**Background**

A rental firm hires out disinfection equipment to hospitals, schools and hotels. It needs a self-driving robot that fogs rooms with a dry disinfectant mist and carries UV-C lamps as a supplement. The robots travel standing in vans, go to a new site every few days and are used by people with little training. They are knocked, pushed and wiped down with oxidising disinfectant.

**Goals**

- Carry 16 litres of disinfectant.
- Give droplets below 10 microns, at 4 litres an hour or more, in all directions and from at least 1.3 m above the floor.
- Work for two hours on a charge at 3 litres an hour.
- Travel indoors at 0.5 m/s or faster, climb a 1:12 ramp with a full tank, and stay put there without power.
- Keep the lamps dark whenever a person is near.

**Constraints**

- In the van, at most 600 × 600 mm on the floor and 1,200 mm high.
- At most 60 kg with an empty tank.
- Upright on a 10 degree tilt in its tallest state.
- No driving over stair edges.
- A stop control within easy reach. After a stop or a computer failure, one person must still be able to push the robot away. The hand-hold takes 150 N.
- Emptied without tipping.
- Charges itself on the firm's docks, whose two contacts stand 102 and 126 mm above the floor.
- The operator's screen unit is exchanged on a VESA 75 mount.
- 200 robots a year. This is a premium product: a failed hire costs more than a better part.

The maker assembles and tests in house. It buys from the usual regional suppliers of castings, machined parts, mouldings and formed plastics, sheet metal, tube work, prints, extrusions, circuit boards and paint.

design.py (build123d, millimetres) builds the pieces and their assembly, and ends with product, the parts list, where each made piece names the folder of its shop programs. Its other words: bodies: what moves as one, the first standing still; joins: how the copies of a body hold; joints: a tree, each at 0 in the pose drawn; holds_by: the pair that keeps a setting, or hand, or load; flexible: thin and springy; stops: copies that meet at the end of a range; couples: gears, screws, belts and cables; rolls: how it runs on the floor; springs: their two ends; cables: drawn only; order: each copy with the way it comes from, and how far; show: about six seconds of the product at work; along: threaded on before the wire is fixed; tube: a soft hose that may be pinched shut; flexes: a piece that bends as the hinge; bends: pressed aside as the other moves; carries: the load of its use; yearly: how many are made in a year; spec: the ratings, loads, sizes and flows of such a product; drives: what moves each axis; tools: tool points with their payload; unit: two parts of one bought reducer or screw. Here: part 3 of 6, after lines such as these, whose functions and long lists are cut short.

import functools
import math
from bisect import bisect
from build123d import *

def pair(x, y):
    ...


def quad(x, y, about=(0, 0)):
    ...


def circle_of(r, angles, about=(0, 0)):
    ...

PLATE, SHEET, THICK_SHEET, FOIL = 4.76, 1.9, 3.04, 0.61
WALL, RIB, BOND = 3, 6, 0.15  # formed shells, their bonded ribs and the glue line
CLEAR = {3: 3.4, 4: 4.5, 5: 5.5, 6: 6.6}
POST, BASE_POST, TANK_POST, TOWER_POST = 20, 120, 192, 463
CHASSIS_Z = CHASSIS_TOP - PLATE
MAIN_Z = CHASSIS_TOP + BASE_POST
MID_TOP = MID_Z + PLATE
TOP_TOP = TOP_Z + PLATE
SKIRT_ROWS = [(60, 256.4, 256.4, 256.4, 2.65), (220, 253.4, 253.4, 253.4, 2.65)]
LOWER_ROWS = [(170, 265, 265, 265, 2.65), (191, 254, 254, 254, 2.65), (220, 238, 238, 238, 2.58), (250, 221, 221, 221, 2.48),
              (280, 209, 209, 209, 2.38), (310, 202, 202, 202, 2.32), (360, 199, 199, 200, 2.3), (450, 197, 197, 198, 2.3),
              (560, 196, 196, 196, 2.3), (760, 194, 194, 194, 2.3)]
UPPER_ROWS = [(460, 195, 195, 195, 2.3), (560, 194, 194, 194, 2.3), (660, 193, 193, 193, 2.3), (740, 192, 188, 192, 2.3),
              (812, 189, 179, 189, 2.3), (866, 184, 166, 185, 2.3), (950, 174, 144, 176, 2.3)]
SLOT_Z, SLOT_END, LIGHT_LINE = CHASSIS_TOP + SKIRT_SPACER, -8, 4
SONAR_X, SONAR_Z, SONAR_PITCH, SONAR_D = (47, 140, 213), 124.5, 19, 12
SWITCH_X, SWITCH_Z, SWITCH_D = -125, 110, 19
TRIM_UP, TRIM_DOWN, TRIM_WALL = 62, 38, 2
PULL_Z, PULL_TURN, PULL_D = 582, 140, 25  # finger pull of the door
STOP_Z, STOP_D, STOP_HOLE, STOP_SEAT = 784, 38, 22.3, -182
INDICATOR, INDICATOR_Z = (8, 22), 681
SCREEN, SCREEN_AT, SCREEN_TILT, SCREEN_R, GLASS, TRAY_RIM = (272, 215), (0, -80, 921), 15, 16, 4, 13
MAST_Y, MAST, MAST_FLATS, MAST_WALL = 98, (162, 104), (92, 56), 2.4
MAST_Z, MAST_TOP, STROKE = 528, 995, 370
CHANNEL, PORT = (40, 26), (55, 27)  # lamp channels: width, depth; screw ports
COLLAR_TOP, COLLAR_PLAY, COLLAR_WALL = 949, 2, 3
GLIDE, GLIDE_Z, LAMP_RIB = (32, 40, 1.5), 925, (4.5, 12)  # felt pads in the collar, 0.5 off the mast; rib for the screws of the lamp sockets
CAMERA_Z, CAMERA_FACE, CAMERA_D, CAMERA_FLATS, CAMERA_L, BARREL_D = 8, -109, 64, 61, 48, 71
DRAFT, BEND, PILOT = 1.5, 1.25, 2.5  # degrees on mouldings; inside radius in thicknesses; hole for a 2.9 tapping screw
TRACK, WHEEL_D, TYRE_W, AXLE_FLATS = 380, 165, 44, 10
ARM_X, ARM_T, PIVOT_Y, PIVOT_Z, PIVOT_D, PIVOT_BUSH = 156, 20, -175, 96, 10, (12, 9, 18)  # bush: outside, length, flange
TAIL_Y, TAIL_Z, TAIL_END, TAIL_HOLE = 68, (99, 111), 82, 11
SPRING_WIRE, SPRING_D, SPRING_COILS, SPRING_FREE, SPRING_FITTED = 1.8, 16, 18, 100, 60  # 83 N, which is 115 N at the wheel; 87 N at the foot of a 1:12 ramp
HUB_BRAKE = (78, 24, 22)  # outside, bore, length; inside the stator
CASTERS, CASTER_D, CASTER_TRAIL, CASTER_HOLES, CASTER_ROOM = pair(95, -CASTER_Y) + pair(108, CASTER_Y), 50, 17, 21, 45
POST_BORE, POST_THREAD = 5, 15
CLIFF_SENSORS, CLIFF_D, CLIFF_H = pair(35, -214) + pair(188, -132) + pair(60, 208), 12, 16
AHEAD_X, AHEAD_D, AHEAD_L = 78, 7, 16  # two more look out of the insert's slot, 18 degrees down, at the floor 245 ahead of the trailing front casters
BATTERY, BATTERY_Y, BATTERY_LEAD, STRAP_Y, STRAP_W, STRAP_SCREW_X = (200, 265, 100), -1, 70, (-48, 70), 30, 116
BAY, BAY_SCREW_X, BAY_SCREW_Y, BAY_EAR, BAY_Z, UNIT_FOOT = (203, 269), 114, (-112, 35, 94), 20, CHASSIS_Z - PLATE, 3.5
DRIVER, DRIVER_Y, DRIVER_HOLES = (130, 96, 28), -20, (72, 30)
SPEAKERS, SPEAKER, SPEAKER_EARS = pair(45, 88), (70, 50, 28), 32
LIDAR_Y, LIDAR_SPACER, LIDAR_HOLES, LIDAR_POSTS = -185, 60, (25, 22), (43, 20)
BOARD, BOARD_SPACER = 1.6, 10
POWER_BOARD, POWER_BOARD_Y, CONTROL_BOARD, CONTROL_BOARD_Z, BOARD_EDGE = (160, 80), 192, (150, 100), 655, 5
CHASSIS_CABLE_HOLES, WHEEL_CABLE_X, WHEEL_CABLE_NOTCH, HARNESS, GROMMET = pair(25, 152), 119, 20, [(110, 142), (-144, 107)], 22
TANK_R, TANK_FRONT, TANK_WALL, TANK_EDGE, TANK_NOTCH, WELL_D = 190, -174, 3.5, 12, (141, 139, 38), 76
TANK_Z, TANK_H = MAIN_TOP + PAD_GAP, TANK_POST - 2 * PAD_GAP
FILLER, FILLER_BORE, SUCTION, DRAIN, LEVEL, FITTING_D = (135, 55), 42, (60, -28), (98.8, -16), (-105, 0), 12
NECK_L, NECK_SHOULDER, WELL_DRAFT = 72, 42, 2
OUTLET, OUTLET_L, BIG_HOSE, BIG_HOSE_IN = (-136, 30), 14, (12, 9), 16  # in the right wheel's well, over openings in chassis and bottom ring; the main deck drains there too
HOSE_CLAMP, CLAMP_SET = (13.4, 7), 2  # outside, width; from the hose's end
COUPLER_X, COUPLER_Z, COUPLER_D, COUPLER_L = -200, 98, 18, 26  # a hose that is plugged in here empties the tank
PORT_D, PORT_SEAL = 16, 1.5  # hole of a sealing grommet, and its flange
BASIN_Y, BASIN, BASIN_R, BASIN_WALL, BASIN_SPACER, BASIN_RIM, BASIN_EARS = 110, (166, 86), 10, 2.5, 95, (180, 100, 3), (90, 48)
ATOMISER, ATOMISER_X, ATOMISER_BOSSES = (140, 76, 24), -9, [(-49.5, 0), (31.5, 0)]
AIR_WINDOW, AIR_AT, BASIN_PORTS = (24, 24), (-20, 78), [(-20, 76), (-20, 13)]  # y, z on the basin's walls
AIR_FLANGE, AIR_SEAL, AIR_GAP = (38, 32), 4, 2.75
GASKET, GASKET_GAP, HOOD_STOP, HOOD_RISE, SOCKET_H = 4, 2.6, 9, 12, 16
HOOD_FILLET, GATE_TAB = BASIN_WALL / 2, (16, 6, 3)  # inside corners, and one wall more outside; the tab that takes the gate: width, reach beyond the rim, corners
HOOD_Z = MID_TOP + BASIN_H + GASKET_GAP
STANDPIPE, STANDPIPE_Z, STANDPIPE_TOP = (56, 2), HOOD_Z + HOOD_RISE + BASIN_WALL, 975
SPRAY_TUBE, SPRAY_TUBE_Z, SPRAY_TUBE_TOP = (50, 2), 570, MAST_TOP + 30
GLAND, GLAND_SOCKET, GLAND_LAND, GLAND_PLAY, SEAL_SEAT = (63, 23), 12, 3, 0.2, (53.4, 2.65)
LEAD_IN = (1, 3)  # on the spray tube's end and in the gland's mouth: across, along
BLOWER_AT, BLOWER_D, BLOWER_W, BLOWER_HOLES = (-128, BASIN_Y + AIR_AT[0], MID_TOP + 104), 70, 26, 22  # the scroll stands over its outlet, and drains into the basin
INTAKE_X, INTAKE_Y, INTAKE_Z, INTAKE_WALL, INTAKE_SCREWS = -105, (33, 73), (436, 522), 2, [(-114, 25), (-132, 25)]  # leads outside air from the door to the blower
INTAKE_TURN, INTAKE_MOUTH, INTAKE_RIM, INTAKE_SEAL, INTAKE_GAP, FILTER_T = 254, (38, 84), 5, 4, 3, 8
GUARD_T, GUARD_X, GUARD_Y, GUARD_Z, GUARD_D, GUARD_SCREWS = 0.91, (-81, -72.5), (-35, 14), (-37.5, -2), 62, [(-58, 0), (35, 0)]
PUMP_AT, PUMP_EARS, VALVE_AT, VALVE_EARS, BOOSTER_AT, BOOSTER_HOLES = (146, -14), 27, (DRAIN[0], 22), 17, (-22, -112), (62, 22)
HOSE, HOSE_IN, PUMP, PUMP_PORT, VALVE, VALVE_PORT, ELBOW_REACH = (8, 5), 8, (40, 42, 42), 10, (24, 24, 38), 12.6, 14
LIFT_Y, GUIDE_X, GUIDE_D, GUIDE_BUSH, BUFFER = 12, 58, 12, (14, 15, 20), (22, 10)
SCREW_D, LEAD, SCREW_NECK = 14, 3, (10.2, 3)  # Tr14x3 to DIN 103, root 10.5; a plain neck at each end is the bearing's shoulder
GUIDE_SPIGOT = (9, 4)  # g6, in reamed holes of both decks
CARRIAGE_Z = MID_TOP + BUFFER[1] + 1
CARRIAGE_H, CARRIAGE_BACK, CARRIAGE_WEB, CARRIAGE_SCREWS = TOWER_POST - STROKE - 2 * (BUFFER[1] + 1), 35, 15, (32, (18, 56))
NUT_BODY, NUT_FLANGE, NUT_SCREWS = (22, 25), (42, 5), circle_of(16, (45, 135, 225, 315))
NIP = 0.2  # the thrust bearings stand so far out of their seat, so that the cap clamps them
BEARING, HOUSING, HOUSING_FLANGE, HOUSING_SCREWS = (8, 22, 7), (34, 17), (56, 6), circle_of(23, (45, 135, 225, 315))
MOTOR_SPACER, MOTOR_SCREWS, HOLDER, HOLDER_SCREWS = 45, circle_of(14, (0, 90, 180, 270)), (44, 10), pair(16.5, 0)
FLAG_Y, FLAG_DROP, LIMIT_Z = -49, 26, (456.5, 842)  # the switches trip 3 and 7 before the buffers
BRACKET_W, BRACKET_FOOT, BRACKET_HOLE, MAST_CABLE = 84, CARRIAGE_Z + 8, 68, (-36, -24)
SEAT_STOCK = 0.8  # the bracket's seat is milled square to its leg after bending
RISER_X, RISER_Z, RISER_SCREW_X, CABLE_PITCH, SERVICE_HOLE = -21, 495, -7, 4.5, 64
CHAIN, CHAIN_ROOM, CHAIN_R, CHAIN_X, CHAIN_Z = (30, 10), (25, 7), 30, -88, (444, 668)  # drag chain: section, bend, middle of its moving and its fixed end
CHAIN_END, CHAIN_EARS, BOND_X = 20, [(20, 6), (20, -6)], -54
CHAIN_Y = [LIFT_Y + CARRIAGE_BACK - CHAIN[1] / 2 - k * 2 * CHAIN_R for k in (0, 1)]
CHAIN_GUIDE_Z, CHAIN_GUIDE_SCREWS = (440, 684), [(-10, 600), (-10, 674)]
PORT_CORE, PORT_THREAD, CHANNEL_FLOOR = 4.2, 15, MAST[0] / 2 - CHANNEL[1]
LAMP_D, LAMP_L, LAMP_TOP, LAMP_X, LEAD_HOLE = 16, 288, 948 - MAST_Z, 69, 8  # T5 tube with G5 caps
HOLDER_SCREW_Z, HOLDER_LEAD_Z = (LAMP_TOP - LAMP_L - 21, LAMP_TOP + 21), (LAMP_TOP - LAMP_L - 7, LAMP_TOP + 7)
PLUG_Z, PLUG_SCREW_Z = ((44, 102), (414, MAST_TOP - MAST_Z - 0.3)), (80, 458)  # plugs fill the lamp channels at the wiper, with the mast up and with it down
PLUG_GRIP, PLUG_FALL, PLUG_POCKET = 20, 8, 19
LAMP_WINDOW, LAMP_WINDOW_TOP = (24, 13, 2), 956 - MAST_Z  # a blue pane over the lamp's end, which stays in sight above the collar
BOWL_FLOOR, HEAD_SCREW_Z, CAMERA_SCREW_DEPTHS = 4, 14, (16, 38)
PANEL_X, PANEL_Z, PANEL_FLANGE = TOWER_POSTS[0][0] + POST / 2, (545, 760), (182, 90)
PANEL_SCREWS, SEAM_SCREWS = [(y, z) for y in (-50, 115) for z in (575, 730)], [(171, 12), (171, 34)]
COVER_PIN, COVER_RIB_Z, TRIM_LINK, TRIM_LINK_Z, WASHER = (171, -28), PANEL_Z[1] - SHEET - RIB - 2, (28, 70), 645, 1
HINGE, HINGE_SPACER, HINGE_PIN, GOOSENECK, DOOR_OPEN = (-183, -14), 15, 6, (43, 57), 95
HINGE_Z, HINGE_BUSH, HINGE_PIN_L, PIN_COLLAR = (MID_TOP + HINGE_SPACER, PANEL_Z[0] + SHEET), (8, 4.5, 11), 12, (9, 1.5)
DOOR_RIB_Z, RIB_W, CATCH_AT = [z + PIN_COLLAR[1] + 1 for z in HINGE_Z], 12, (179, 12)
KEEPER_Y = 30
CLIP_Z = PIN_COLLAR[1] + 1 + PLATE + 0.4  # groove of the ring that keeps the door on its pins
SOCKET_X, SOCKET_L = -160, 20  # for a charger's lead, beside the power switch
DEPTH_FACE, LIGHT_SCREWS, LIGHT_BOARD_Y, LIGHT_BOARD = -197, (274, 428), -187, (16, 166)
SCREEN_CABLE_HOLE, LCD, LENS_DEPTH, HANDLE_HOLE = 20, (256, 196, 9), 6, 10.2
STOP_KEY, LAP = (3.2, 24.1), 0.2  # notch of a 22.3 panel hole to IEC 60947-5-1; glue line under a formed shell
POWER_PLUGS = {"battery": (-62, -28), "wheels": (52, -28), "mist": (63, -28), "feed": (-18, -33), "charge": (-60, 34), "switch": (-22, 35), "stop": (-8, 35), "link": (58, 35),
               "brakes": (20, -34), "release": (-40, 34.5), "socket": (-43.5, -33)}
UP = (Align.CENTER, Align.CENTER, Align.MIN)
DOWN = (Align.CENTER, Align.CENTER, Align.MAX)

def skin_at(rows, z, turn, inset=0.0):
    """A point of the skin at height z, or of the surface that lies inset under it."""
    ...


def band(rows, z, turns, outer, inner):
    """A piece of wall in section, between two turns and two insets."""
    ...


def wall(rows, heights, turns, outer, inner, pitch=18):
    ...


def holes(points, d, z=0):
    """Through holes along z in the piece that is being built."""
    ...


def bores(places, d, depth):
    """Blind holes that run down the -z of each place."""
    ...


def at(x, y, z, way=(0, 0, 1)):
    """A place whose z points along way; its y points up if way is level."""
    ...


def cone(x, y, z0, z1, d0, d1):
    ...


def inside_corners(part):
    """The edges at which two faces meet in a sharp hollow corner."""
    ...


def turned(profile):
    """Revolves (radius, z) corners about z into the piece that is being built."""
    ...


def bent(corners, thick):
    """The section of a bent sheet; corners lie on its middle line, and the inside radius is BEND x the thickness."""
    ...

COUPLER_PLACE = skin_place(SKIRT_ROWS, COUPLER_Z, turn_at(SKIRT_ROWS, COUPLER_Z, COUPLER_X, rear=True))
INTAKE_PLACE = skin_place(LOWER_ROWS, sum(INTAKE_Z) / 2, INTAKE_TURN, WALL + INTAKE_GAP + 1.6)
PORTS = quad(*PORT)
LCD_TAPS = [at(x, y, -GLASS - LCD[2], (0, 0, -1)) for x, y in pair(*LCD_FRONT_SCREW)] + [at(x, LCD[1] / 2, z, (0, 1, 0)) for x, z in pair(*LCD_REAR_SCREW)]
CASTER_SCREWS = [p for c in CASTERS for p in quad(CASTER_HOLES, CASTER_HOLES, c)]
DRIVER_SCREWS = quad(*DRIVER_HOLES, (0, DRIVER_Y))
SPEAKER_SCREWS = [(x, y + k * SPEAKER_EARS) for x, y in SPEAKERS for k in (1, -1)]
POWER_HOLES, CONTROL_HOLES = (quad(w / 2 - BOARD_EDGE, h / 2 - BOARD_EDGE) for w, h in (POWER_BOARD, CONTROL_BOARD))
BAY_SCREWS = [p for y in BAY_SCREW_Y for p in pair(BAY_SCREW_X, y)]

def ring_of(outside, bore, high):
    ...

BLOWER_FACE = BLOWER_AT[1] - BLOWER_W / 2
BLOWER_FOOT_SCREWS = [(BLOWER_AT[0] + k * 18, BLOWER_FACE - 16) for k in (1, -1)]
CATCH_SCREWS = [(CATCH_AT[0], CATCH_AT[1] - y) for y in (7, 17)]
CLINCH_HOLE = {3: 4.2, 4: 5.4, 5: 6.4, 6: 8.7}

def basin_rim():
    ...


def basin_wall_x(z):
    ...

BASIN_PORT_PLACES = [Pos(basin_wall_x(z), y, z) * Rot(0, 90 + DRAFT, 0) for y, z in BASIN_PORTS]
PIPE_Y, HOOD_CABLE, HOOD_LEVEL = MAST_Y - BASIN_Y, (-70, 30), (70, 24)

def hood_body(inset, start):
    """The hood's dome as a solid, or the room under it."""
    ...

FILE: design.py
def make_mist_hood():
    top, d = HOOD_RISE + BASIN_WALL, STANDPIPE[0]
    with BuildPart() as hood:
        with BuildSketch():
            add(basin_rim())
            with Locations((0, BASIN_RIM[1] / 2)):  # the gate's vestige stays on this tab, clear of the gasket
                RectangleRounded(GATE_TAB[0], 2 * GATE_TAB[1], GATE_TAB[2])
        extrude(amount=BASIN_WALL)
        add(hood_body(0, 0))
        add(cone(0, PIPE_Y, top - 3, top + SOCKET_H, d + 5, d + 4.2))
        add(hood_body(BASIN_WALL, -1), mode=Mode.SUBTRACT)
        add(hood_baffle(-48, 0, 78, 14))  # turns the air down from the roof
        add(hood_baffle(HOOD_LEVEL[0] - 11, HOOD_LEVEL[1], 30, 52))  # keeps the fountains off the level probe
        for x, y in GUARD_SCREWS:
            add(cone(x, y, GUARD_Z[1], HOOD_RISE + 1, 6.2, 6.6))
        fillet(inside_corners(hood.part), HOOD_FILLET)  # foot of the dome; roots of socket, baffles and bosses
        add(cone(0, PIPE_Y, top, top + SOCKET_H + 1, d + 0.06, d + 0.4), mode=Mode.SUBTRACT)
        bores([at(x, y, GUARD_Z[1], (0, 0, -1)) for x, y in GUARD_SCREWS], PILOT - 0.1, 12)
        with Locations(*quad(*BASIN_EARS)):  # stops that set the gasket's squeeze
            Cylinder(HOOD_STOP / 2, GASKET_GAP, align=DOWN)
        holes([(0, PIPE_Y)], d - 2 * STANDPIPE[1])
        holes([HOOD_CABLE, HOOD_LEVEL], PORT_D)
        holes(quad(*BASIN_EARS), CLEAR[4] + 0.5)
    return hood.part


def hood_baffle(x, y, wide, deep):
    with BuildPart() as baffle:
        with BuildSketch(Plane.XY.offset(HOOD_RISE + 1)):
            with Locations((x, y)):
                Rectangle(2.3, wide)
        extrude(amount=-deep, taper=0.6)
    return baffle.part


GUARD_LINE = [(GUARD_X[0], GUARD_Z[0]), (GUARD_X[1], GUARD_Z[0]), (GUARD_X[1], GUARD_Z[1] - GUARD_T / 2), (GUARD_SCREWS[1][0] + 7, GUARD_Z[1] - GUARD_T / 2)]


def make_splash_guard():
    """Its web breaks the blower's jet and its lip keeps that off the liquid; its disc stops drops under the standpipe."""
    with BuildPart() as guard:
        extrude(Plane.XZ * bent(GUARD_LINE, GUARD_T), amount=50, both=True)
        with BuildSketch():
            with Locations((GUARD_X[1], sum(GUARD_Y) / 2)):
                Rectangle(18, GUARD_Y[1] - GUARD_Y[0])
            Rectangle(140, 14)
            with Locations((0, PIPE_Y + 2)):
                Circle(GUARD_D / 2)
        extrude(amount=60, both=True, mode=Mode.INTERSECT)
        holes(GUARD_SCREWS, CLEAR[3])
    return guard.part


def under_louvres():
    """The layer inside the door that the intake's seal takes up."""
    return wall(LOWER_ROWS, (INTAKE_Z[0] - 10, INTAKE_Z[1] + 10), (INTAKE_TURN - 12, INTAKE_TURN + 12), WALL + INTAKE_GAP - INTAKE_SEAL, WALL + INTAKE_GAP)


def make_intake_duct():
    (y0, y1), (z0, z1), (w, h), t = INTAKE_Y, INTAKE_Z, INTAKE_MOUTH, INTAKE_WALL
    mouth, inlet = Plane(INTAKE_PLACE), at(BLOWER_AT[0], BLOWER_FACE, BLOWER_AT[2], (0, 1, 0))
    foot_x = (INTAKE_SCREWS[0][0] + INTAKE_SCREWS[1][0]) / 2
    with BuildPart() as duct:
        for inset, mode in ((0, Mode.ADD), (t, Mode.SUBTRACT)):
            with Locations((INTAKE_X - inset, (y0 + y1) / 2, (z0 + z1) / 2)):
                Box(100, y1 - y0 - 2 * inset, z1 - z0 - 2 * inset, align=(Align.MAX, Align.CENTER, Align.CENTER), mode=mode)
        split(bisect_by=mouth.offset(-FILTER_T - 1), keep=Keep.BOTTOM)
        with BuildSketch(mouth.offset(INTAKE_GAP)):  # frame of the filter; its face follows the door
            RectangleRounded(w + 2 * INTAKE_RIM, h + 2 * INTAKE_RIM, 3)
            Rectangle(w - 5, h - 5, mode=Mode.SUBTRACT)
        extrude(amount=-FILTER_T - t - INTAKE_GAP)
        with BuildSketch(mouth):
            RectangleRounded(w, h, 2)
        extrude(amount=FILTER_T, both=True, mode=Mode.SUBTRACT)
        add(under_louvres(), mode=Mode.SUBTRACT)
        with Locations(inlet):  # spigot in the blower's bracket
            Cylinder(21.7, BLOWER_FACE - y1 + 1, align=DOWN)
        bores([inlet], 40, BLOWER_FACE - y1 + t + 1)
        with Locations((foot_x, y0 + 2, MID_TOP)):  # leg and foot
            Box(32, 4, z0 - MID_TOP + 1, align=UP)
            Box(32, 17, WALL, align=(Align.CENTER, Align.MAX, Align.MIN))
        holes(INTAKE_SCREWS, CLEAR[4] + 0.5)
    return duct.part


def make_intake_filter():
    return block_of(INTAKE_MOUTH[0] + 1, INTAKE_MOUTH[1] + 1, FILTER_T, 2.5)


def make_intake_seal():
    with BuildPart() as seal:
        add(under_louvres())
        with BuildSketch(Plane(INTAKE_PLACE)):
            RectangleRounded(*(v + 2 * INTAKE_RIM for v in INTAKE_MOUTH), 3)
            RectangleRounded(*INTAKE_MOUTH, 2, mode=Mode.SUBTRACT)
        extrude(amount=FILTER_T, both=True, mode=Mode.INTERSECT)
    return seal.part


def make_standpipe():
    return ring_of(STANDPIPE[0], STANDPIPE[0] - 2 * STANDPIPE[1], STANDPIPE_TOP - STANDPIPE_Z)


def make_spray_tube():
    r, bore, length = SPRAY_TUBE[0] / 2, SPRAY_TUBE[0] / 2 - SPRAY_TUBE[1], SPRAY_TUBE_TOP - SPRAY_TUBE_Z
    with BuildPart() as tube:
        turned([(bore, 0), (r - LEAD_IN[0], 0), (r, LEAD_IN[1]), (r, length), (bore, length)])
    return tube.part


def gland_bore():
    """From the socket's mouth up: radius, z."""
    socket, bore, top = STANDPIPE[0] / 2 + 0.08, SPRAY_TUBE[0] / 2 + GLAND_PLAY, GLAND[1] - GLAND_SOCKET
    return [(socket + 0.6, -GLAND_SOCKET), (socket, 0.6 - GLAND_SOCKET), (socket, 0), (bore, 0), (bore, top - LEAD_IN[1]), (bore + LEAD_IN[0], top)]


def make_duct_gland():
    with BuildPart() as gland:
        turned(gland_bore() + [(GLAND[0] / 2 - 1, GLAND[1] - GLAND_SOCKET), (GLAND[0] / 2, GLAND[1] - GLAND_SOCKET - 1), (GLAND[0] / 2, -GLAND_SOCKET)])
        with Locations((0, 0, GLAND_LAND)):  # the O-ring's groove, with a land on both sides
            Cylinder(SEAL_SEAT[0] / 2, SEAL_SEAT[1], align=UP, mode=Mode.SUBTRACT)
    return gland.part


BLOWER_LINE = [(-26, SHEET / 2), (-SHEET / 2, SHEET / 2), (-SHEET / 2, BLOWER_AT[2] - MID_TOP + 31)]


def make_blower_bracket():
    centre = BLOWER_AT[2] - MID_TOP
    with BuildPart() as bracket:
        extrude(Plane.YZ * bent(BLOWER_LINE, SHEET), amount=30, both=True)
        bores([at(0, 0, centre, (0, 1, 0))], 44, 3)
        bores([at(0, -SHEET, centre, (0, -1, 0)) * Rot(0, 0, DRAFT) * Pos(x, y) for x, y in quad(BLOWER_HOLES, BLOWER_HOLES)], CLEAR[3], 3)
        holes([(x - BLOWER_AT[0], y - BLOWER_FACE) for x, y in BLOWER_FOOT_SCREWS], CLEAR[4] + 0.5)
    return bracket.part


# ================================================================ lift
def carriage_outline():
    """Seen from above, about the lead screw: a back, two arms for the guide rods and a boss for the nut."""
    g, b, w = GUIDE_X, CARRIAGE_BACK, CARRIAGE_BACK - CARRIAGE_WEB
    half = [(21.5, -21.5), (21.5, w), (g - 14, w), (g - 14, -13), (g + 13, -13), (g + 13, 10), (BRACKET_W / 2 + 2, b)]
    with BuildSketch() as outline:
        Polygon(*half, *[(-x, y) for x, y in half[::-1]], align=None)
        fillet([v for v in outline.vertices() if abs(v.Y - w) < 0.01], 5.8)
        fillet([v for v in outline.vertices() if v.Y < w - 7 or v.Y > w + 1], 10)
    return outline.sketch


CARRIAGE_HOLES = [(side * CARRIAGE_SCREWS[0], z) for z in CARRIAGE_SCREWS[1] for side in (1, -1)]


def make_lift_carriage():
    with BuildPart() as carriage:
        extrude(carriage_outline(), amount=CARRIAGE_H)
        holes(pair(GUIDE_X, 0), GUIDE_BUSH[0])
        holes([(0, 0)], NUT_BODY[0] + 0.5)
        bores([at(x, y, CARRIAGE_H) for x, y in NUT_SCREWS], 4, 10)
        bores([at(x, CARRIAGE_BACK, z, (0, 1, 0)) for x, z in CARRIAGE_HOLES], CLEAR[5], CARRIAGE_WEB + 1)
    return carriage.part


def housing_bore():
    """From the top down: radius, z."""
    (_, d, w), top, low = BEARING, HOUSING_FLANGE[1], HOUSING_FLANGE[1] - HOUSING[1]
    return [(d / 2 + 0.4, top), (d / 2, top - 0.4), (d / 2, top + NIP - 2 * w), (9.5, top + NIP - 2 * w), (9.5, low)]


def make_bearing_housing():
    (d, h), (flange, t) = HOUSING, HOUSING_FLANGE
    with BuildPart() as housing:
        turned(housing_bore() + [(d / 2 - 0.8, t - h), (d / 2, t - h + 0.8), (d / 2, 0), (flange / 2, 0), (flange / 2, t)])
        holes(HOUSING_SCREWS, CLEAR[4])
    return housing.part


def make_bearing_cap():
    with BuildPart() as cap:
        Cylinder(HOUSING_FLANGE[0] / 2 + 1, SHEET, align=UP)
        holes([(0, 0)], 19)
        holes(HOUSING_SCREWS, CLEAR[4])
    return cap.part


def make_motor_plate():
    with BuildPart() as plate:
        Cylinder(HOUSING_FLANGE[0] / 2 + 2, THICK_SHEET, align=UP)
        holes([(0, 0)], 18.3)
        holes(HOUSING_SCREWS, CLEAR[4])
        holes(MOTOR_SCREWS, CLEAR[3])
    return plate.part


def holder_bore():
    """From the underside up: radius, z. The bearing floats 0.5 in it."""
    _, d, w = BEARING
    return [(d / 2 + 0.4, 0), (d / 2, 0.4), (d / 2, w + 0.5), (9.5, w + 0.5), (9.5, HOLDER[1])]


def make_top_bearing_holder():
    with BuildPart() as holder:
        turned(holder_bore() + [(HOLDER[0] / 2 - 0.5, HOLDER[1]), (HOLDER[0] / 2, HOLDER[1] - 0.5), (HOLDER[0] / 2, 0)])
        holes(HOLDER_SCREWS, CLEAR[4])
    return holder.part


FLAG_LINE = [(-5, SHEET / 2), (FLAG_Y - LIFT_Y, SHEET / 2), (FLAG_Y - LIFT_Y, -FLAG_DROP)]


def make_limit_flag():
    with BuildPart() as flag:
        extrude(Plane.YZ * bent(FLAG_LINE, SHEET), amount=19, both=True)
        holes([(0, 0)], 16)
        holes(NUT_SCREWS[2:], CLEAR[4])
    return flag.part


BRACKET_Y = LIFT_Y + CARRIAGE_BACK - MAST_Y
BRACKET_LINE = [(BRACKET_Y + PLATE / 2, BRACKET_FOOT - MAST_Z), (BRACKET_Y + PLATE / 2, SEAT_STOCK - PLATE / 2), (MAST[1] / 2 - 3, SEAT_STOCK - PLATE / 2)]
RISER_HOLE = at(RISER_SCREW_X, BRACKET_Y, RISER_Z - MAST_Z, (0, -1, 0))
BRACKET_TAPS = [at(x, BRACKET_Y, z + CARRIAGE_Z - MAST_Z, (0, -1, 0)) for x, z in CARRIAGE_HOLES]

CHAIN_ENDS = [Pos(CHAIN_X, y + way * CHAIN[1] / 2, z) * Rot(90 * way, 0, 0) for y, z, way in zip(CHAIN_Y, CHAIN_Z, (1, -1))]
CHAIN_SCREWS = [end * Pos(x, y) for end in CHAIN_ENDS for x, y in CHAIN_EARS]
WING_TAPS = [Pos(0, -MAST_Y, -MAST_Z) * p for p in CHAIN_SCREWS[:2]] + [at(BOND_X, BRACKET_Y, CHAIN_Z[0] - MAST_Z, (0, -1, 0))]


def bracket_as_bent():
    half = [(BRACKET_W / 2, BRACKET_Y - 1), (BRACKET_W / 2, BRACKET_Y + 12), (64, -34), (64, 34), (BRACKET_W / 2, MAST[1] / 2 - 3)]
    with BuildPart() as bracket:
        extrude(Plane.YZ * bent(BRACKET_LINE, PLATE), amount=70, both=True)
        with BuildSketch():
            Polygon(*half, *[(-x, y) for x, y in half[::-1]], align=None)
            Circle(BRACKET_HOLE / 2, mode=Mode.SUBTRACT)
            with Locations((MAST_CABLE[0] + 6, MAST_CABLE[1] + 4)):
                SlotOverall(32, 18, rotation=34, mode=Mode.SUBTRACT)
        extrude(amount=200, both=True, mode=Mode.INTERSECT)
        with BuildSketch(Plane.XZ.offset(-BRACKET_Y)):  # the wing that carries the drag chain
            with Locations((0, CHAIN_Z[0] - MAST_Z)):
                RectangleRounded(CHAIN[0] / 2 - CHAIN_X, CHAIN_END + 4, 3, align=(Align.MAX, Align.CENTER))
        extrude(amount=-PLATE)
        holes(PORTS, CLEAR[5])
        bores(WING_TAPS, 3, PLATE + 1)
        bores(BRACKET_TAPS, 5, PLATE + 1)
        bores([RISER_HOLE], CLEAR[3], PLATE + 1)
    return bracket.part


def make_mast_bracket():
    with BuildPart() as bracket:
        add(bracket_as_bent())
        split(bisect_by=Plane.XY, keep=Keep.BOTTOM)
    return bracket.part


GUIDE_FACE = CHAIN_Y[1] - CHAIN[1] / 2 - SHEET / 2
GUIDE_LINE = [(SHEET / 2 - PANEL_X, CHAIN_GUIDE_SCREWS[0][0] + 8), (SHEET / 2 - PANEL_X, GUIDE_FACE), (CHAIN_X + CHAIN_EARS[0][0] + 7, GUIDE_FACE)]
GUIDE_NUTS = [at(SHEET - PANEL_X, y, z, (1, 0, 0)) for y, z in CHAIN_GUIDE_SCREWS]


def make_chain_guide():
    """Holds the fixed end of the drag chain, and backs its hanging run."""
    low, high = CHAIN_GUIDE_Z
    with BuildPart() as guide:
        extrude(Pos(0, 0, low) * bent(GUIDE_LINE, SHEET), amount=high - low, dir=(0, 0, 1))
        bores(GUIDE_NUTS, CLINCH_HOLE[4], 3)
        bores(CHAIN_SCREWS[2:], CLINCH_HOLE[3], 3)
    return guide.part


def make_glide_pad():
    return block_of(*GLIDE)


REFLECTOR_LINE = [(7.5, -18.5), (FOIL / 2, -11.5), (FOIL / 2, 11.5), (7.5, 18.5)]
REFLECTOR_Z = (HOLDER_SCREW_Z[0] - 8, HOLDER_SCREW_Z[1] + 8)


def make_lamp_reflector():
    with BuildPart() as reflector:
        extrude(Pos(0, 0, REFLECTOR_Z[0]) * bent(REFLECTOR_LINE, FOIL), amount=REFLECTOR_Z[1] - REFLECTOR_Z[0], dir=(0, 0, 1))
        bores([at(FOIL, 0, z, (1, 0, 0)) for z in HOLDER_SCREW_Z], CLEAR[3], 2)
        bores([at(FOIL, 0, z, (1, 0, 0)) for z in HOLDER_LEAD_Z], LEAD_HOLE, 2)
    return reflector.part


def plug_body(k):
    """Fills a lamp channel flush; x runs out from the channel's floor, z up from the mast's foot."""
    (low, high), (wide, deep) = PLUG_Z[k], CHANNEL
    with BuildPart() as plug:
        with BuildSketch(Plane.XY.offset(low)) as section:
            Rectangle(deep, wide - 2 * LAP, align=(Align.MIN, Align.CENTER))
            fillet(section.vertices().group_by(Axis.X)[0], 3)
        extrude(amount=high - low)
        chamfer(plug.edges().group_by(Axis.X)[-1].sort_by(Axis.Z)[0], 1)
        bores([at(deep, 0, PLUG_SCREW_Z[k], (1, 0, 0))], CLEAR[3], deep + 1)
        bores([at(deep, 0, PLUG_SCREW_Z[k], (1, 0, 0))], 6.4, deep - PLUG_GRIP)
    return plug.part


def make_lower_channel_plug():
    """Bedded in sealant; its top sheds what runs down the channel outward, over the wiper."""
    (low, high), (wide, deep) = PLUG_Z[0], CHANNEL
    with BuildPart() as plug:
        add(plug_body(0))
        split(bisect_by=Plane((WALL, 0, high), z_dir=(PLUG_FALL, 0, deep)), keep=Keep.BOTTOM)
        with Locations((deep / 2, 0, low)):
            Box(deep - 2 * WALL, wide - 2 * WALL, PLUG_SCREW_Z[0] - low - 2 * WALL, align=UP, mode=Mode.SUBTRACT)
    return plug.part


def make_upper_channel_plug():
    """A hood over the upper lamp socket and the reflector's end."""
    low = PLUG_Z[1][0]
    with BuildPart() as plug:
        add(plug_body(1))
        with Locations((0, 0, low)):
            Box(2 * (CHANNEL[1] - LAMP_WINDOW[2]), PLUG_POCKET, LAMP_TOP + 15 - low, align=UP, mode=Mode.SUBTRACT)
            Box(2 * (REFLECTOR_LINE[0][0] + 1), CHANNEL[0], REFLECTOR_Z[1] + 0.6 - low, align=UP, mode=Mode.SUBTRACT)
        with Locations((CHANNEL[1], 0, low)):
            Box(2 * LAMP_WINDOW[2], LAMP_WINDOW[0] + 0.3, LAMP_WINDOW_TOP + 0.15 - low, align=UP, mode=Mode.SUBTRACT)
    return plug.part


def make_lamp_window():
    return block_of(*LAMP_WINDOW)


def hose_along(corners, size, r):
    with BuildPart() as hose:
        with BuildLine():
            FilletPolyline(*corners, radius=r)
        with BuildSketch(Plane(corners[0], z_dir=(0, 0, 1))):
            Circle(size[0] / 2)
            Circle(size[1] / 2, mode=Mode.SUBTRACT)
        sweep()
    return hose.part


def hose_of(start, end, top, *by):
    """A hose that rises from one socket and comes down into another."""
    return hose_along([start, *[(*p[:2], top) for p in (start, *by, end)], end], HOSE, 19)


# ================================================================ boards
def board_of(size, points):
    with BuildPart() as board:
        with BuildSketch():
            RectangleRounded(*size, 2)
        extrude(amount=BOARD)
        holes(points, 3.2)
    return board.part


LIGHT_HOLES = [(0, z - sum(LIGHT_SCREWS) / 2) for z in LIGHT_SCREWS]


def make_power_board():
    return board_of(POWER_BOARD, POWER_HOLES)


def make_control_board():
    return board_of(CONTROL_BOARD, CONTROL_HOLES)


def make_light_board():
    return board_of(LIGHT_BOARD, LIGHT_HOLES)


# ================================================================ bought parts
BUTTON_HEAD = {3: (5.7, 1.65, 2), 4: (7.6, 2.2, 2.5), 5: (9.5, 2.75, 3), 6: (10.5, 3.3, 4)}  # across, high, key
CAP_HEAD = {3: (5.5, 3, 2.5), 5: (8.5, 5, 4), 6: (10, 6, 5)}
FLATS = {3: 5.5, 4: 7, 5: 8, 8: 13, 12: 18, 18: 22}
CLINCH_BODY = {3: (6.3, 1.5), 4: (7.9, 2), 5: (8.7, 2), 6: (11, 4)}
SPACER_STUD, SPACER_BORE = 6, 11


def hexagon(flats, z, high):
    add(Pos(0, 0, z) * Solid.extrude(Face(Wire.make_polygon(circle_of(flats / math.sqrt(3), range(0, 360, 60)))), (0, 0, high)))


def key_socket(key, top):
    add(Pos(0, 0, top) * Solid.extrude(Face(Wire.make_polygon(circle_of(key / math.sqrt(3), range(0, 360, 60)))), (0, 0, -0.5 * key)), mode=Mode.SUBTRACT)


@functools.cache
def make_button_screw(d, length):
    across, high, key = BUTTON_HEAD[d]
    with BuildPart() as screw:
        turned([(0, -length), (d * 0.4, -length), (d / 2, 0.1 * d - length), (d / 2, 0), (across / 2, 0), (across / 2, 0.15 * high),
                (across * 0.45, 0.4 * high), (key * 0.62, high), (0, high)])
        key_socket(key, high)
    return screw.part


@functools.cache
def make_cap_screw(d, length):
    across, high, key = CAP_HEAD[d]
    with BuildPart() as screw:
        turned([(0, -length), (d * 0.4, -length), (d / 2, 0.1 * d - length), (d / 2, 0), (across / 2, 0), (across / 2, 0.9 * high), (across * 0.45, high), (0, high)])
        key_socket(key, high)
    return screw.part


def make_tapping_screw(length):
    with BuildPart() as screw:
        turned([(0, -length), (0.3, -length), (1.45, 2.3 - length), (1.45, 0), (2.75, 0), (2.75, 1.2), (1.8, 2.4), (0, 2.4)])
    return screw.part


def make_sunk_screw(length):
    with BuildPart() as screw:
        turned([(0, -length), (2.4, -length), (3, 0.6 - length), (3, -3.72), (6.72, 0), (0, 0)])
        key_socket(4, 0)
    return screw.part


def make_low_screw(length):
    with BuildPart() as screw:
        turned([(0, -length), (2.4, -length), (3, 0.6 - length), (3, 0), (6.5, 0), (6.5, 1.5), (6, 2), (0, 2)])
        key_socket(4, 2)
    return screw.part


def make_washer_screw(length):
    with BuildPart() as screw:
        add(make_button_screw(5, length))
        Cylinder(5, WASHER, align=DOWN)
    return screw.part


def make_hinge_pin(groove=True):
    (collar, seat), r, top = PIN_COLLAR, HINGE_PIN / 2, PIN_COLLAR[1] + HINGE_PIN_L
    with BuildPart() as pin:
        turned([(0, -6), (2.5, -6), (2.5, 0), (collar / 2, 0), (collar / 2, seat), (r, seat), (r, top - 1.5), (r - 0.7, top), (0, top)])
        key_socket(3, top)
        if groove:
            add(Pos(0, 0, CLIP_Z) * ring_of(collar, 5, 0.74), mode=Mode.SUBTRACT)
    return pin.part


def make_nut(d, high, collar=0.0):
    with BuildPart() as nut:
        hexagon(FLATS[d], 0, high)
        if collar:
            add(cone(0, 0, high, high + collar, 12.2, 10.4))
        holes([(0, 0)], d)
    return nut.part


@functools.cache
def make_spacer(d, length, stud=SPACER_STUD):
    with BuildPart() as spacer:
        hexagon(FLATS[d], 0, length)
        if stud:
            Cylinder(d / 2, stud, align=DOWN)
        bores([at(0, 0, length)] + [at(0, 0, 0, (0, 0, -1))] * (not stud), d, min(SPACER_BORE, length - 3))
    return spacer.part


@functools.cache
def make_clinch_nut(d):
    across, high = CLINCH_BODY[d]
    with BuildPart() as nut:
        turned([(d / 2, -0.9), (CLINCH_HOLE[d] / 2, -0.9), (CLINCH_HOLE[d] / 2, 0), (across / 2, 0), (across / 2, high), (d / 2, high)])
    return nut.part


def make_slot_nut():
    half = [(2.9, -0.3), (2.9, -1.8), (5.2, -1.8), (5.2, -3.3), (3, -5.4)]
    with BuildPart() as nut:
        with BuildSketch(Plane.XZ):
            Polygon(*half, *[(-x, z) for x, z in half[::-1]], align=None)
        extrude(amount=7, both=True)
        with Locations((0, 4.8, -4.3)):  # the spring ball that keeps it where it is put
            Sphere(1.5)
        holes([(0, 0)], 5)
    return nut.part


def make_e_clip(groove, outside, thick):
    with BuildPart() as clip:
        turned([(groove / 2, 0), (outside / 2, 0), (outside / 2, thick), (groove / 2, thick)])
        Box(outside, groove * 7 / 8, 3, align=(Align.MIN, Align.CENTER, Align.CENTER), mode=Mode.SUBTRACT)
    return clip.part


def revolved(*profile):
    with BuildPart() as part:
        turned(profile)
    return part.part


def make_bush(bore, outside, length, flange):
    return revolved((bore / 2, -length), (outside / 2, -length), (outside / 2, 0), (flange / 2, 0), (flange / 2, 1), (bore / 2, 1))


def make_o_ring():
    with BuildPart() as ring:
        Torus(SPRAY_TUBE[0] / 2 + 1, 1)
    return ring.part


def make_unit(size, ears, foot, hole, r=3, fins=0):
    """A cased unit on a mounting flange."""
    with BuildPart() as unit:
        with BuildSketch():
            RectangleRounded(*size[:2], r)
        extrude(amount=size[2])
        with BuildSketch():
            RectangleRounded(*(max(s * 0.5, 2 * max(abs(p[k]) for p in ears) + 2.5 * hole) for k, s in enumerate(size[:2])), 2)
        extrude(amount=foot)
        holes(ears, hole)
        for k in range(fins):
            with Locations(((k - (fins - 1) / 2) * (size[0] - 16) / fins, 0, size[2])):
                Box(5, size[1], 7, align=DOWN, mode=Mode.SUBTRACT)
    return unit.part


def make_hub_stator():
    with BuildPart() as stator:
        Cylinder(6, ARM_T + 12, align=DOWN)
        Box(AXLE_FLATS, 20, 100, mode=Mode.INTERSECT)
        outside, bore, deep = HUB_BRAKE
        turned([(0, 0), (10, 0), (10, 9), (bore / 2, 9), (bore / 2, 9 + deep), (outside / 2 + 1, 9 + deep), (outside / 2 + 1, 9), (56, 9), (56, 39), (7.5, 39), (7.5, 43), (0, 43)])
        bores([at(0, 0, -ARM_T - 12, (0, 0, -1))], 6.5, 45)
    return stator.part


def make_hub_wheel():
    r, a, b = WHEEL_D / 2, 2, 2 + TYRE_W
    with BuildPart() as wheel:
        with BuildSketch(Plane.XZ) as profile:
            Polygon((10.05, a + 1), (64, a + 1), (64, a), (r, a), (r, b), (64, b), (64, b - 1), (0, b - 1), (0, 43.2), (7.55, 43.2), (7.55, 40),
                    (56.7, 40), (56.7, 8), (10.05, 8), align=None)
            fillet(profile.vertices().group_by(Axis.X)[-1], 12)
        revolve()
    return wheel.part


CASTER_AXLE = (0, -CASTER_TRAIL, CASTER_D / 2 - CHASSIS_Z)


def make_caster_plate():
    with BuildPart() as plate:
        with BuildSketch():
            RectangleRounded(56, 56, 6)
        extrude(amount=-3)
        turned([(0, -3), (19, -3), (19, -8), (5, -8), (5, -12.1), (8, -12.1), (8, -14), (0, -14)])
        holes(quad(CASTER_HOLES, CASTER_HOLES), CLEAR[5])
    return plate.part


def make_caster_fork():
    _, y, z = CASTER_AXLE
    with BuildPart() as fork:
        with BuildSketch(Plane.YZ) as cheek:
            Polygon((13, -9), (-13, -9), (y - 8, z - 7), (y + 6, z - 7), align=None)
            fillet(cheek.vertices().group_by(Axis.Y)[0], 5)
        extrude(amount=13, both=True)
        Box(21, 100, 200, mode=Mode.SUBTRACT)
        turned([(5.05, -8.05), (19, -8.05), (19, -12), (5.05, -12)])
        with Locations(at(*CASTER_AXLE, (1, 0, 0))):
            Cylinder(3, 28)
    return fork.part


def make_caster_wheel():
    with BuildPart() as wheel:
        Cylinder(CASTER_D / 2, 20)
        fillet(wheel.edges().filter_by(GeomType.CIRCLE), 6)
        holes([(0, 0)], 6.1)
    return wheel.part


def make_battery():
    with BuildPart() as battery:
        Box(*BATTERY, align=UP)
        fillet(battery.edges().filter_by(Axis.Y), 4)
        with Locations(at(POWER_PLUGS["battery"][0], BATTERY[1] / 2, BATTERY_LEAD, (0, 1, 0))):  # sunk XT60 socket; the lead is plugged in through the hatch
            Box(16, 8.5, 8, align=DOWN, mode=Mode.SUBTRACT)
    return battery.part


def make_lidar():
    with BuildPart() as lidar:
        with BuildSketch():
            RectangleRounded(60, 56, 5)
        extrude(amount=34)
        turned([(0, 34), (27, 34), (29, 40), (29, 55), (27, 57), (0, 57)])
        bores([at(x, y, 0, (0, 0, -1)) for x, y in quad(*LIDAR_HOLES)], 3, 7)
    return lidar.part


def make_sonar():
    with BuildPart() as sonar:
        with Locations((0, 0, -4.5)):
            Box(20, 36, 14, align=DOWN)
        with Locations((0, SONAR_PITCH / 2, -0.3), (0, -SONAR_PITCH / 2, -0.3)):
            Cylinder(SONAR_D / 2 + 0.25, 5, align=DOWN)
        bores([at(0, k * SONAR_PITCH / 2, -0.3) for k in (1, -1)], 6.5, 3)
    return sonar.part


def make_cliff_sensor():
    r = CLIFF_D / 2 + 0.25
    return revolved((0, 1.5), (4, 1.5), (4, 0.3), (r, 0.3), (r, WALL), (9, WALL), (9, CLIFF_H), (0, CLIFF_H))


def make_forward_cliff_sensor():
    r, back = AHEAD_D / 2 + 0.15, -WALL - 0.5
    return revolved((0, -AHEAD_L), (6, -AHEAD_L), (6, back - 1), (5, back), (r, back), (r, -0.3), (0, -0.3))


def make_led_strip():
    with BuildPart() as strip:
        extrude(Pos(0, 0, -MAIN_Z) * band(SKIRT_ROWS, MAIN_Z, (-86, 86), 24.1, 26), amount=LIGHT_LINE, dir=(0, 0, 1))
    return strip.part


def block_of(w, d, h, r=1.5):
    with BuildPart() as block:
        with BuildSketch():
            RectangleRounded(w, d, r)
        extrude(amount=h)
    return block.part


BARB = [(4, -8), (FITTING_D / 2 + 0.5, -6), (FITTING_D / 2, -5.7), (FITTING_D / 2, 0), (8.5, 0)]  # a shank that locks behind its port seal


def make_fitting(lance):
    """Push-in fitting for 8 mm tube."""
    d, bore = HOSE
    return revolved((bore / 2, -lance), (4, -lance), *BARB, (8.5, 5), (6.5, 7), (6.5, 12), (d / 2, 12), (d / 2, 12 - HOSE_IN), (bore / 2, 12 - HOSE_IN))


def make_probe(length):
    return revolved((0, -length), (4, -length), *BARB, (8.5, 7), (0, 7))


def make_filler_neck():
    r = FILLER_BORE / 2 - 0.1
    return revolved((18, -4), (r, -4), (r, 0), (27, 0), (27, NECK_SHOULDER), (25, NECK_SHOULDER), (25, NECK_L), (21, NECK_L), (21, 12), (18, 3))


def hose_tail(root):
    """A barbed tail for the big hose, from its shoulder down to its bore: radius, z."""
    r, end = BIG_HOSE[1] / 2, root - BIG_HOSE_IN
    return [(r, root), (r, end + 5), (r + 0.3, end + 5), (r - 0.3, end), (r - 1.2, end)]


def make_tank_outlet():
    r, tail = PORT_D / 2 - 0.1, hose_tail(-OUTLET_L)
    return revolved((tail[-1][0], TANK_WALL), (r, TANK_WALL), (r, 0), (11, 0), (11, -2), (6, -2), (6, -OUTLET_L), *tail)


def make_hose_clamp():
    with BuildPart() as clamp:
        Cylinder(HOSE_CLAMP[0] / 2, HOSE_CLAMP[1], align=DOWN)
        with Locations((0, -HOSE_CLAMP[0] / 2)):  # the ear, pinched shut
            Box(4, 5, HOSE_CLAMP[1], align=DOWN)
        holes([(0, 0)], BIG_HOSE[0] - 0.3)
    return clamp.part


def make_drain_coupler():
    """Its valve is shut until a hose is plugged in."""
    r, tail = COUPLER_D / 2, hose_tail(-COUPLER_L)
    return revolved((0, -4), (6, -4), (6, 4), (10.5, 4), (11.5, 3), (11.5, 0), (r, 0), (r, -COUPLER_L), *tail, (tail[-1][0], -8), (0, -8))


def make_elbow(reach, lean=0.0):
    """Push-in elbow; its socket points along -x."""
    socket = Pos(0, 0, reach) * Rot(0, -90 - lean, 0)
    with BuildPart() as elbow:
        turned([(0, -8), *BARB, (8.5, 4), (5, 4), (5, reach), (0, reach)])
        with Locations(socket * Pos(0, 0, 4)):
            Cylinder(6.5, 20)
        bores([socket * Pos(0, 0, 14)], HOSE[0], HOSE_IN)
        bores([socket * Pos(0, 0, 14)], HOSE[1], 17)
        bores([at(0, 0, -8, (0, 0, -1))], HOSE[1] - 0.5, reach + 8)
    return elbow.part


def make_ported_unit(size, ears, hole, r, port):
    """A pump with two push-in sockets in its top."""
    with BuildPart() as unit:
        add(make_unit(size, [(0, ears), (0, -ears)], 3, hole, r))
        sockets = [at(0, k * port, size[2]) for k in (1, -1)]
        bores(sockets, HOSE[0], HOSE_IN)
        bores(sockets, HOSE[1], 20)
        with Locations(at(0, 0, size[2] - 16, (0, 1, 0))):
            Cylinder(HOSE[1] / 2 - 0.25, 2 * port, mode=Mode.SUBTRACT)
    return unit.part


def make_drain_valve():
    """Its ports lie level, so that the basin drains by its own head. It is open without current, so a robot that is stopped or switched off has an empty basin."""
    with BuildPart() as valve:
        add(make_unit(VALVE, pair(VALVE_EARS, 0), 3, CLEAR[3]))
        sockets = [at(0, k * VALVE[1] / 2, VALVE_PORT, (0, k, 0)) for k in (1, -1)]
        bores(sockets, HOSE[0], HOSE_IN)
        bores(sockets[:1], HOSE[1], VALVE[1])
    return valve.part


def make_chain_end():
    with BuildPart() as end:
        Box(CHAIN[0], CHAIN_END, CHAIN[1], align=UP)
        with Locations((CHAIN_EARS[0][0] - 2, 0)):
            Box(12, CHAIN_END, WALL, align=UP)
        with Locations((0, 0, CHAIN[1] / 2)):
            Box(CHAIN_ROOM[0], CHAIN_END, CHAIN_ROOM[1], mode=Mode.SUBTRACT)
        holes(CHAIN_EARS, CLEAR[3])
    return end.part


def make_riser_clamp():
    across = RISER_SCREW_X - RISER_X
    with BuildPart() as clamp:
        with Locations((across - 3, 0)):
            Box(32, 8, 6.4, align=UP)
        with Locations((across, 0)):
            Box(4 * CABLE_PITCH - 0.3, 12, 4.1, align=UP, mode=Mode.SUBTRACT)
        holes([(0, 0)], 3)
    return clamp.part


def make_grommet(hole, bore, length):
    return revolved((bore / 2, -length), (hole / 2, -length), (hole / 2, 0), (hole / 2 + 2, 0), (hole / 2 + 2, 1.5), (bore / 2, 1.5))


def make_notch_grommet():
    """Slides into a notch that is open toward +x, and grips the plate's edge."""
    w = WHEEL_CABLE_NOTCH
    with BuildPart() as grommet:
        for grow, low, high, mode in ((0.3, 0, PLATE, Mode.ADD), (2, -1.5, 0.2, Mode.ADD), (2, PLATE - 0.2, PLATE + 1.5, Mode.ADD), (-1.5, -2, PLATE + 2, Mode.SUBTRACT)):
            with BuildSketch(Plane.XY.offset(low)):
                with Locations((w / 2, 0)):
                    SlotOverall(2 * (w + grow), w + 2 * grow)
            extrude(amount=high - low, mode=mode)
        split(bisect_by=Plane.YZ.offset(w / 2), keep=Keep.BOTTOM)
    return grommet.part


def make_atomiser():
    with BuildPart() as atomiser:
        with BuildSketch():
            RectangleRounded(*ATOMISER[:2], 9)
        extrude(amount=ATOMISER[2])
        chamfer(atomiser.faces().sort_by(Axis.Z)[0].edges(), 1.5)
        bores([at(27 * k, y, ATOMISER[2]) for k in range(-2, 3) for y in (19, -19)], 18, 2)
        for x, y in ATOMISER_BOSSES:
            bores([at(x - ATOMISER_X, y, 0, (0, 0, -1))], 7.2, 14 - BASIN_WALL)
            bores([at(x - ATOMISER_X, y, ATOMISER[2])], 7, 10.5)
            holes([(x - ATOMISER_X, y)], CLEAR[3])
    return atomiser.part


BLOWER_PLACE = at(BLOWER_AT[0], BLOWER_FACE, BLOWER_AT[2], (0, -1, 0)) * Rot(0, 0, DRAFT)  # square to the basin's drafted wall
AIR_PLACE = at(-basin_wall_x(AIR_AT[1]), BLOWER_AT[1], MID_TOP + AIR_AT[1], (1, 0, math.tan(math.radians(DRAFT)))) * Pos(0, 0, -AIR_GAP)


def make_blower():
    """z points out of the inlet; x along the outlet."""
    face, rise, _ = (BLOWER_PLACE.inverse() * AIR_PLACE).position
    reach = face + AIR_GAP + BASIN_WALL + 1
    with BuildPart() as blower:
        Cylinder(BLOWER_D / 2, BLOWER_W, align=DOWN)
        with BuildSketch(Plane.YZ):
            with Locations((rise, -BLOWER_W / 2)):
                RectangleRounded(AIR_WINDOW[1], AIR_WINDOW[0], 4)
        extrude(amount=reach)
        with BuildSketch(Plane.YZ.offset(face)):
            with Locations((rise, -BLOWER_W / 2)):
                RectangleRounded(*AIR_FLANGE[::-1], 6)
        extrude(amount=-2)
        bores([at(0, 0, 0)], 42, BLOWER_W - 3)
        with Locations((2, rise, -BLOWER_W / 2 - 1.5)):
            Box(reach, 20, 17, align=(Align.MIN, Align.CENTER, Align.CENTER), mode=Mode.SUBTRACT)
        bores([at(x, y, 0) for x, y in quad(BLOWER_HOLES, BLOWER_HOLES)], 3, 5)
    return blower.part


def make_guide_rod():
    with BuildPart() as rod:
        Cylinder(GUIDE_D / 2, TOWER_POST, align=UP)
        chamfer(rod.edges().filter_by(GeomType.CIRCLE), 0.6)
        r, low, high = GUIDE_SPIGOT[0] / 2 - 0.01, -GUIDE_SPIGOT[1], TOWER_POST + GUIDE_SPIGOT[1]
        turned([(0, low), (r - 0.5, low), (r, low + 0.5), (r, high - 0.5), (r - 0.5, high), (0, high)])
        bores([at(0, 0, high), at(0, 0, low, (0, 0, -1))], 6, POST_THREAD + GUIDE_SPIGOT[1])
    return rod.part


SCREW_Z = MID_TOP + HOUSING_FLANGE[1] + NIP
COUPLING_Z = SCREW_Z - 49


def make_lead_screw():
    top, r, neck, run_out = TOP_TOP - SCREW_Z, SCREW_D / 2, SCREW_NECK[0] / 2, SCREW_NECK[1]
    return revolved((0, -35), (3, -35), (3, -21), (4, -21), (4, 0), (neck, 0), (neck, run_out), (r, run_out + 1), (r, top - run_out - 1), (neck, top - run_out),
                    (neck, top), (4, top), (4, top + 6.5), (3.5, top + 7), (0, top + 7))


def make_lead_nut():
    bore = SCREW_D / 2 + 0.05
    with BuildPart() as nut:
        turned([(bore, -NUT_BODY[1]), (NUT_BODY[0] / 2, -NUT_BODY[1]), (NUT_BODY[0] / 2, 0), (NUT_FLANGE[0] / 2, 0), (NUT_FLANGE[0] / 2, NUT_FLANGE[1]), (bore, NUT_FLANGE[1])])
        holes(NUT_SCREWS, CLEAR[4])
    return nut.part


def make_lift_motor():
    with BuildPart() as motor:
        turned([(0, -112), (16, -112), (16, -98), (17.5, -98), (17.5, -38), (18, -38), (18, 0), (9, 0), (9, 2.5), (4.05, 2.5), (4.05, -10), (0, -10)])
        bores([at(x, y, 0) for x, y in MOTOR_SCREWS], 3, 7)
    return motor.part


def make_limit_switch():
    with BuildPart() as switch:
        Box(30, 14, 8, align=UP)
        bores([at(x, y, 0, (0, 0, -1)) for x, y in pair(11, 0)], 3, 6)
    return switch.part


def make_lamp_holder():
    with BuildPart() as holder:
        with Locations((0, 0)):
            Box(18, 14, 2, align=UP)
        with Locations((0, 14)):
            Box(18, 14, 22, align=UP)
        bores([at(x, 21, LAMP_X - CHANNEL_FLOOR - FOIL, (0, 1, 0)) for x in (2.4, -2.4)], 2.4, 8)
        holes([(0, 0)], CLEAR[3])
    return holder.part


def make_lamp():
    r = LAMP_D / 2
    with BuildPart() as lamp:
        turned([(0, 0), (r - 0.5, 0), (r - 0.5, 10), (r, 12), (r, LAMP_L - 12), (r - 0.5, LAMP_L - 10), (r - 0.5, LAMP_L), (0, LAMP_L)])
        with Locations(*[(0, y, LAMP_L / 2) for y in (2.4, -2.4)]):
            Cylinder(1.2, LAMP_L + 14)
    return lamp.part


def snap_body(length):
    """The case of a switch or socket that snaps into a shell: radius, z."""
    r, back = SWITCH_D / 2 - 0.1, -WALL - 0.5
    return [(0, -length), (8, -length), (8, -12), (r, -10), (r + 0.5, back), (r, back), (r, 0.3), (11, 0.3), (11, 2)]


def make_push_switch(length):
    return revolved(*snap_body(length), (7, 2), (7, 3), (0, 3))


def make_charger_socket():
    return revolved(*snap_body(SOCKET_L), (2.85, 2), (2.85, -8), (1.25, -8), (1.25, 0), (0, 0))


def make_door_pull():
    r, back = PULL_D / 2 - 0.1, -WALL - 0.6
    return revolved((0, -18), (r - 0.5, -18), (r, -8), (r + 0.5, back), (r, back), (r, 0), (r + 2.5, 0), (r + 2, 1.2), (r - 2.4, 1.2), (r - 2.4, -1), (r - 1.2, -2), (r - 1.7, -16.5), (0, -16.5))


def make_head_camera():
    with BuildPart() as camera:
        with BuildSketch():
            Circle(CAMERA_D / 2)
            Rectangle(CAMERA_D, CAMERA_FLATS, mode=Mode.INTERSECT)
        extrude(amount=-CAMERA_L)
        for x, y, d, deep in ((15, 1, 27, 1.5), (-15, 1, 27, 1.5), (15, 1, 19, 4), (-15, 1, 21, 4), (0, -21, 11, 2)):  # lenses and light sensor
            bores([at(x, y, 0)], d, deep)
        bores([at(0, -CAMERA_FLATS / 2, -y, (0, -1, 0)) for y in CAMERA_SCREW_DEPTHS], 3, 6)
    return camera.part


def make_touchscreen():
    with BuildPart() as screen:
        with BuildSketch():
            RectangleRounded(SCREEN[0] - 1, SCREEN[1] - 1, SCREEN_R - 0.5)
        extrude(amount=-GLASS)
        chamfer(screen.faces().sort_by(Axis.Z)[-1].edges(), 1)
        with Locations((0, 0, -2)):
            Box(LCD[0], LCD[1], LCD[2] + 2, align=DOWN)
        bores(LCD_TAPS, 3, 6)
    return screen.part


def make_stop_button():
    r = STOP_D / 2
    with BuildPart() as button:
        turned([(0, -17), (11, -17), (11, 0), (14.5, 0), (14.5, 5), (11, 5), (11, 11), (r, 12), (r, 17.5), (r - 2, 19.3), (r / 2, 20.2), (0, 20.5)])
        with Locations((0, STOP_KEY[1] - STOP_HOLE / 2 - 2.2)):
            Box(STOP_KEY[0] - 0.2, 4, 3, align=DOWN)
    return button.part


def make_stop_contacts():
    with BuildPart() as contacts:
        Cylinder(14.5, 12, align=DOWN)
        with Locations((0, 0, -12)):
            Box(30, 36, 26, align=DOWN)
        bores([at(0, 0, 0)], 22, 14)
    return contacts.part


def make_door_catch():
    reach = KEEPER_Y - 1.5 - CATCH_AT[1]
    with BuildPart() as catch:
        with Locations((0, reach / 2)):
            Box(14, reach, 28, align=UP)
        with Locations((0, -11)):
            Box(14, 22, 3, align=UP)
        holes([(0, y - CATCH_AT[1]) for _, y in CATCH_SCREWS], CLEAR[3])
    return catch.part


# ================================================================ where each copy stands
def on(points, z):
    return [Pos(x, y, z) for x, y in points]


def under(points, z):
    return [at(x, y, z, (0, 0, -1)) for x, y in points]


def outward(x, y, z):
    return [at(side * x, y, z, (side, 0, 0)) for side in (1, -1)]


def on_panels(points, out=0.0):
    return [at(side * (PANEL_X + SHEET + out), y, z, (side, 0, 0)) for side in (1, -1) for y, z in points]


HOME, LIFT, MAST_AXIS = Pos(0, 0, 0), Pos(0, LIFT_Y), Pos(0, MAST_Y)
MAST_PLACE, HEAD_PLACE = MAST_AXIS * Pos(0, 0, MAST_Z), MAST_AXIS * Pos(0, 0, MAST_TOP)
CHANNEL_PLACES = [MAST_PLACE * Rot(0, 0, a) * Pos(CHANNEL_FLOOR, 0) for a in (0, 180)]
BASIN_PLACE, HOOD_PLACE = Pos(0, BASIN_Y, MID_TOP), Pos(0, BASIN_Y, HOOD_Z)
LENS_PLACE = at(*skin_at(UPPER_ROWS, INDICATOR_Z, 0), (0, -1, 0))
BOND_PLACE = at(BOND_X, MAST_Y + BRACKET_Y + PLATE, CHAIN_Z[0], (0, 1, 0))
ROD_AT, GUIDES = pair(ARM_X, TAIL_Y), pair(GUIDE_X, LIFT_Y)
SPRING_TOP, TANK_TOP, CARRIAGE_TOP = TAIL_Z[1] + SPRING_FITTED, TANK_Z + TANK_H, CARRIAGE_Z + CARRIAGE_H
FITTING_Z = TANK_TOP + PORT_SEAL
SEAM_AT = [(side * x, y) for side in (1, -1) for x, y in SEAM_SCREWS]
FILL_SEAT = tuple((BASIN_PLACE * BASIN_PORT_PLACES[0] * Pos(0, 0, PORT_SEAL + ELBOW_REACH)).position + Vector(0, 0, 14 - HOSE_IN))

PUMP_SEATS = [(PUMP_AT[0], PUMP_AT[1] + k * PUMP_PORT, MID_TOP + PUMP[2] - HOSE_IN) for k in (-1, 1)]
HOSES = {"Suction": ((*SUCTION, FITTING_Z + 12 - HOSE_IN), PUMP_SEATS[0], 474), "Fill": (PUMP_SEATS[1], FILL_SEAT, 508, (FILL_SEAT[0], PUMP_SEATS[1][1]))}
OUTLET_RUN = [(*OUTLET, TANK_Z - OUTLET_L), (*OUTLET, COUPLER_Z - 1), (OUTLET[0] + 1, TAIL_END, COUPLER_Z - 1), *[tuple((COUPLER_PLACE * Pos(0, 0, -d)).position) for d in (74, COUPLER_L)]]
DRAIN_Z = MID_TOP + VALVE_PORT
DRAIN_RUNS = {"Drain": (VALVE_AT[1] + VALVE[1] / 2 - HOSE_IN, BASIN_Y + BASIN_PORTS[1][0] - 14 + HOSE_IN),
              "Return": (DRAIN[1] + 14 - HOSE_IN, VALVE_AT[1] - VALVE[1] / 2 + HOSE_IN)}
GLIDE_PLACES = [at(i * (MAST[0] + MAST_FLATS[0]) / 4, MAST_Y + j * (MAST[1] + MAST_FLATS[1]) / 4, GLIDE_Z,
                   (i * (MAST[1] - MAST_FLATS[1]), j * (MAST[0] - MAST_FLATS[0]), 0)) * Pos(0, 0, COLLAR_PLAY - GLIDE[2]) for i, j in quad(1, 1)]


def trim_link_place(side):
    """On the inside of both trims, across their seam."""
    low, high = (skin_at(UPPER_ROWS, TRIM_LINK_Z + k * TRIM_LINK[1] / 2, 85.7, WALL + BOND + TRIM_WALL + 0.04).X for k in (-1, 1))
    return at(side * (low + high) / 2, 0, TRIM_LINK_Z, (-side, 0, (high - low) / TRIM_LINK[1]))


places = {
    "Chassis plate": [Pos(0, 0, CHASSIS_Z)],
    "Caster plate": on(CASTERS, CHASSIS_Z),
    "Caster fork": on(CASTERS, CHASSIS_Z),
    "Caster wheel": [p * at(*CASTER_AXLE, (1, 0, 0)) for p in on(CASTERS, CHASSIS_Z)],
    "Caster screw, thread lock": under(CASTER_SCREWS, CHASSIS_Z - 3),
    "Battery tray": [Pos(0, 0, BAY_Z)],
    "Battery tray screw, thread lock": under(BAY_SCREWS, BAY_Z),
    "Wheel driver": under([(0, DRIVER_Y)], BAY_Z),
    "Speaker": under(SPEAKERS, BAY_Z),
    "Underside screw, thread lock": under(DRIVER_SCREWS, BAY_Z - UNIT_FOOT),
    "Speaker screw": under(SPEAKER_SCREWS, BAY_Z - UNIT_FOOT),
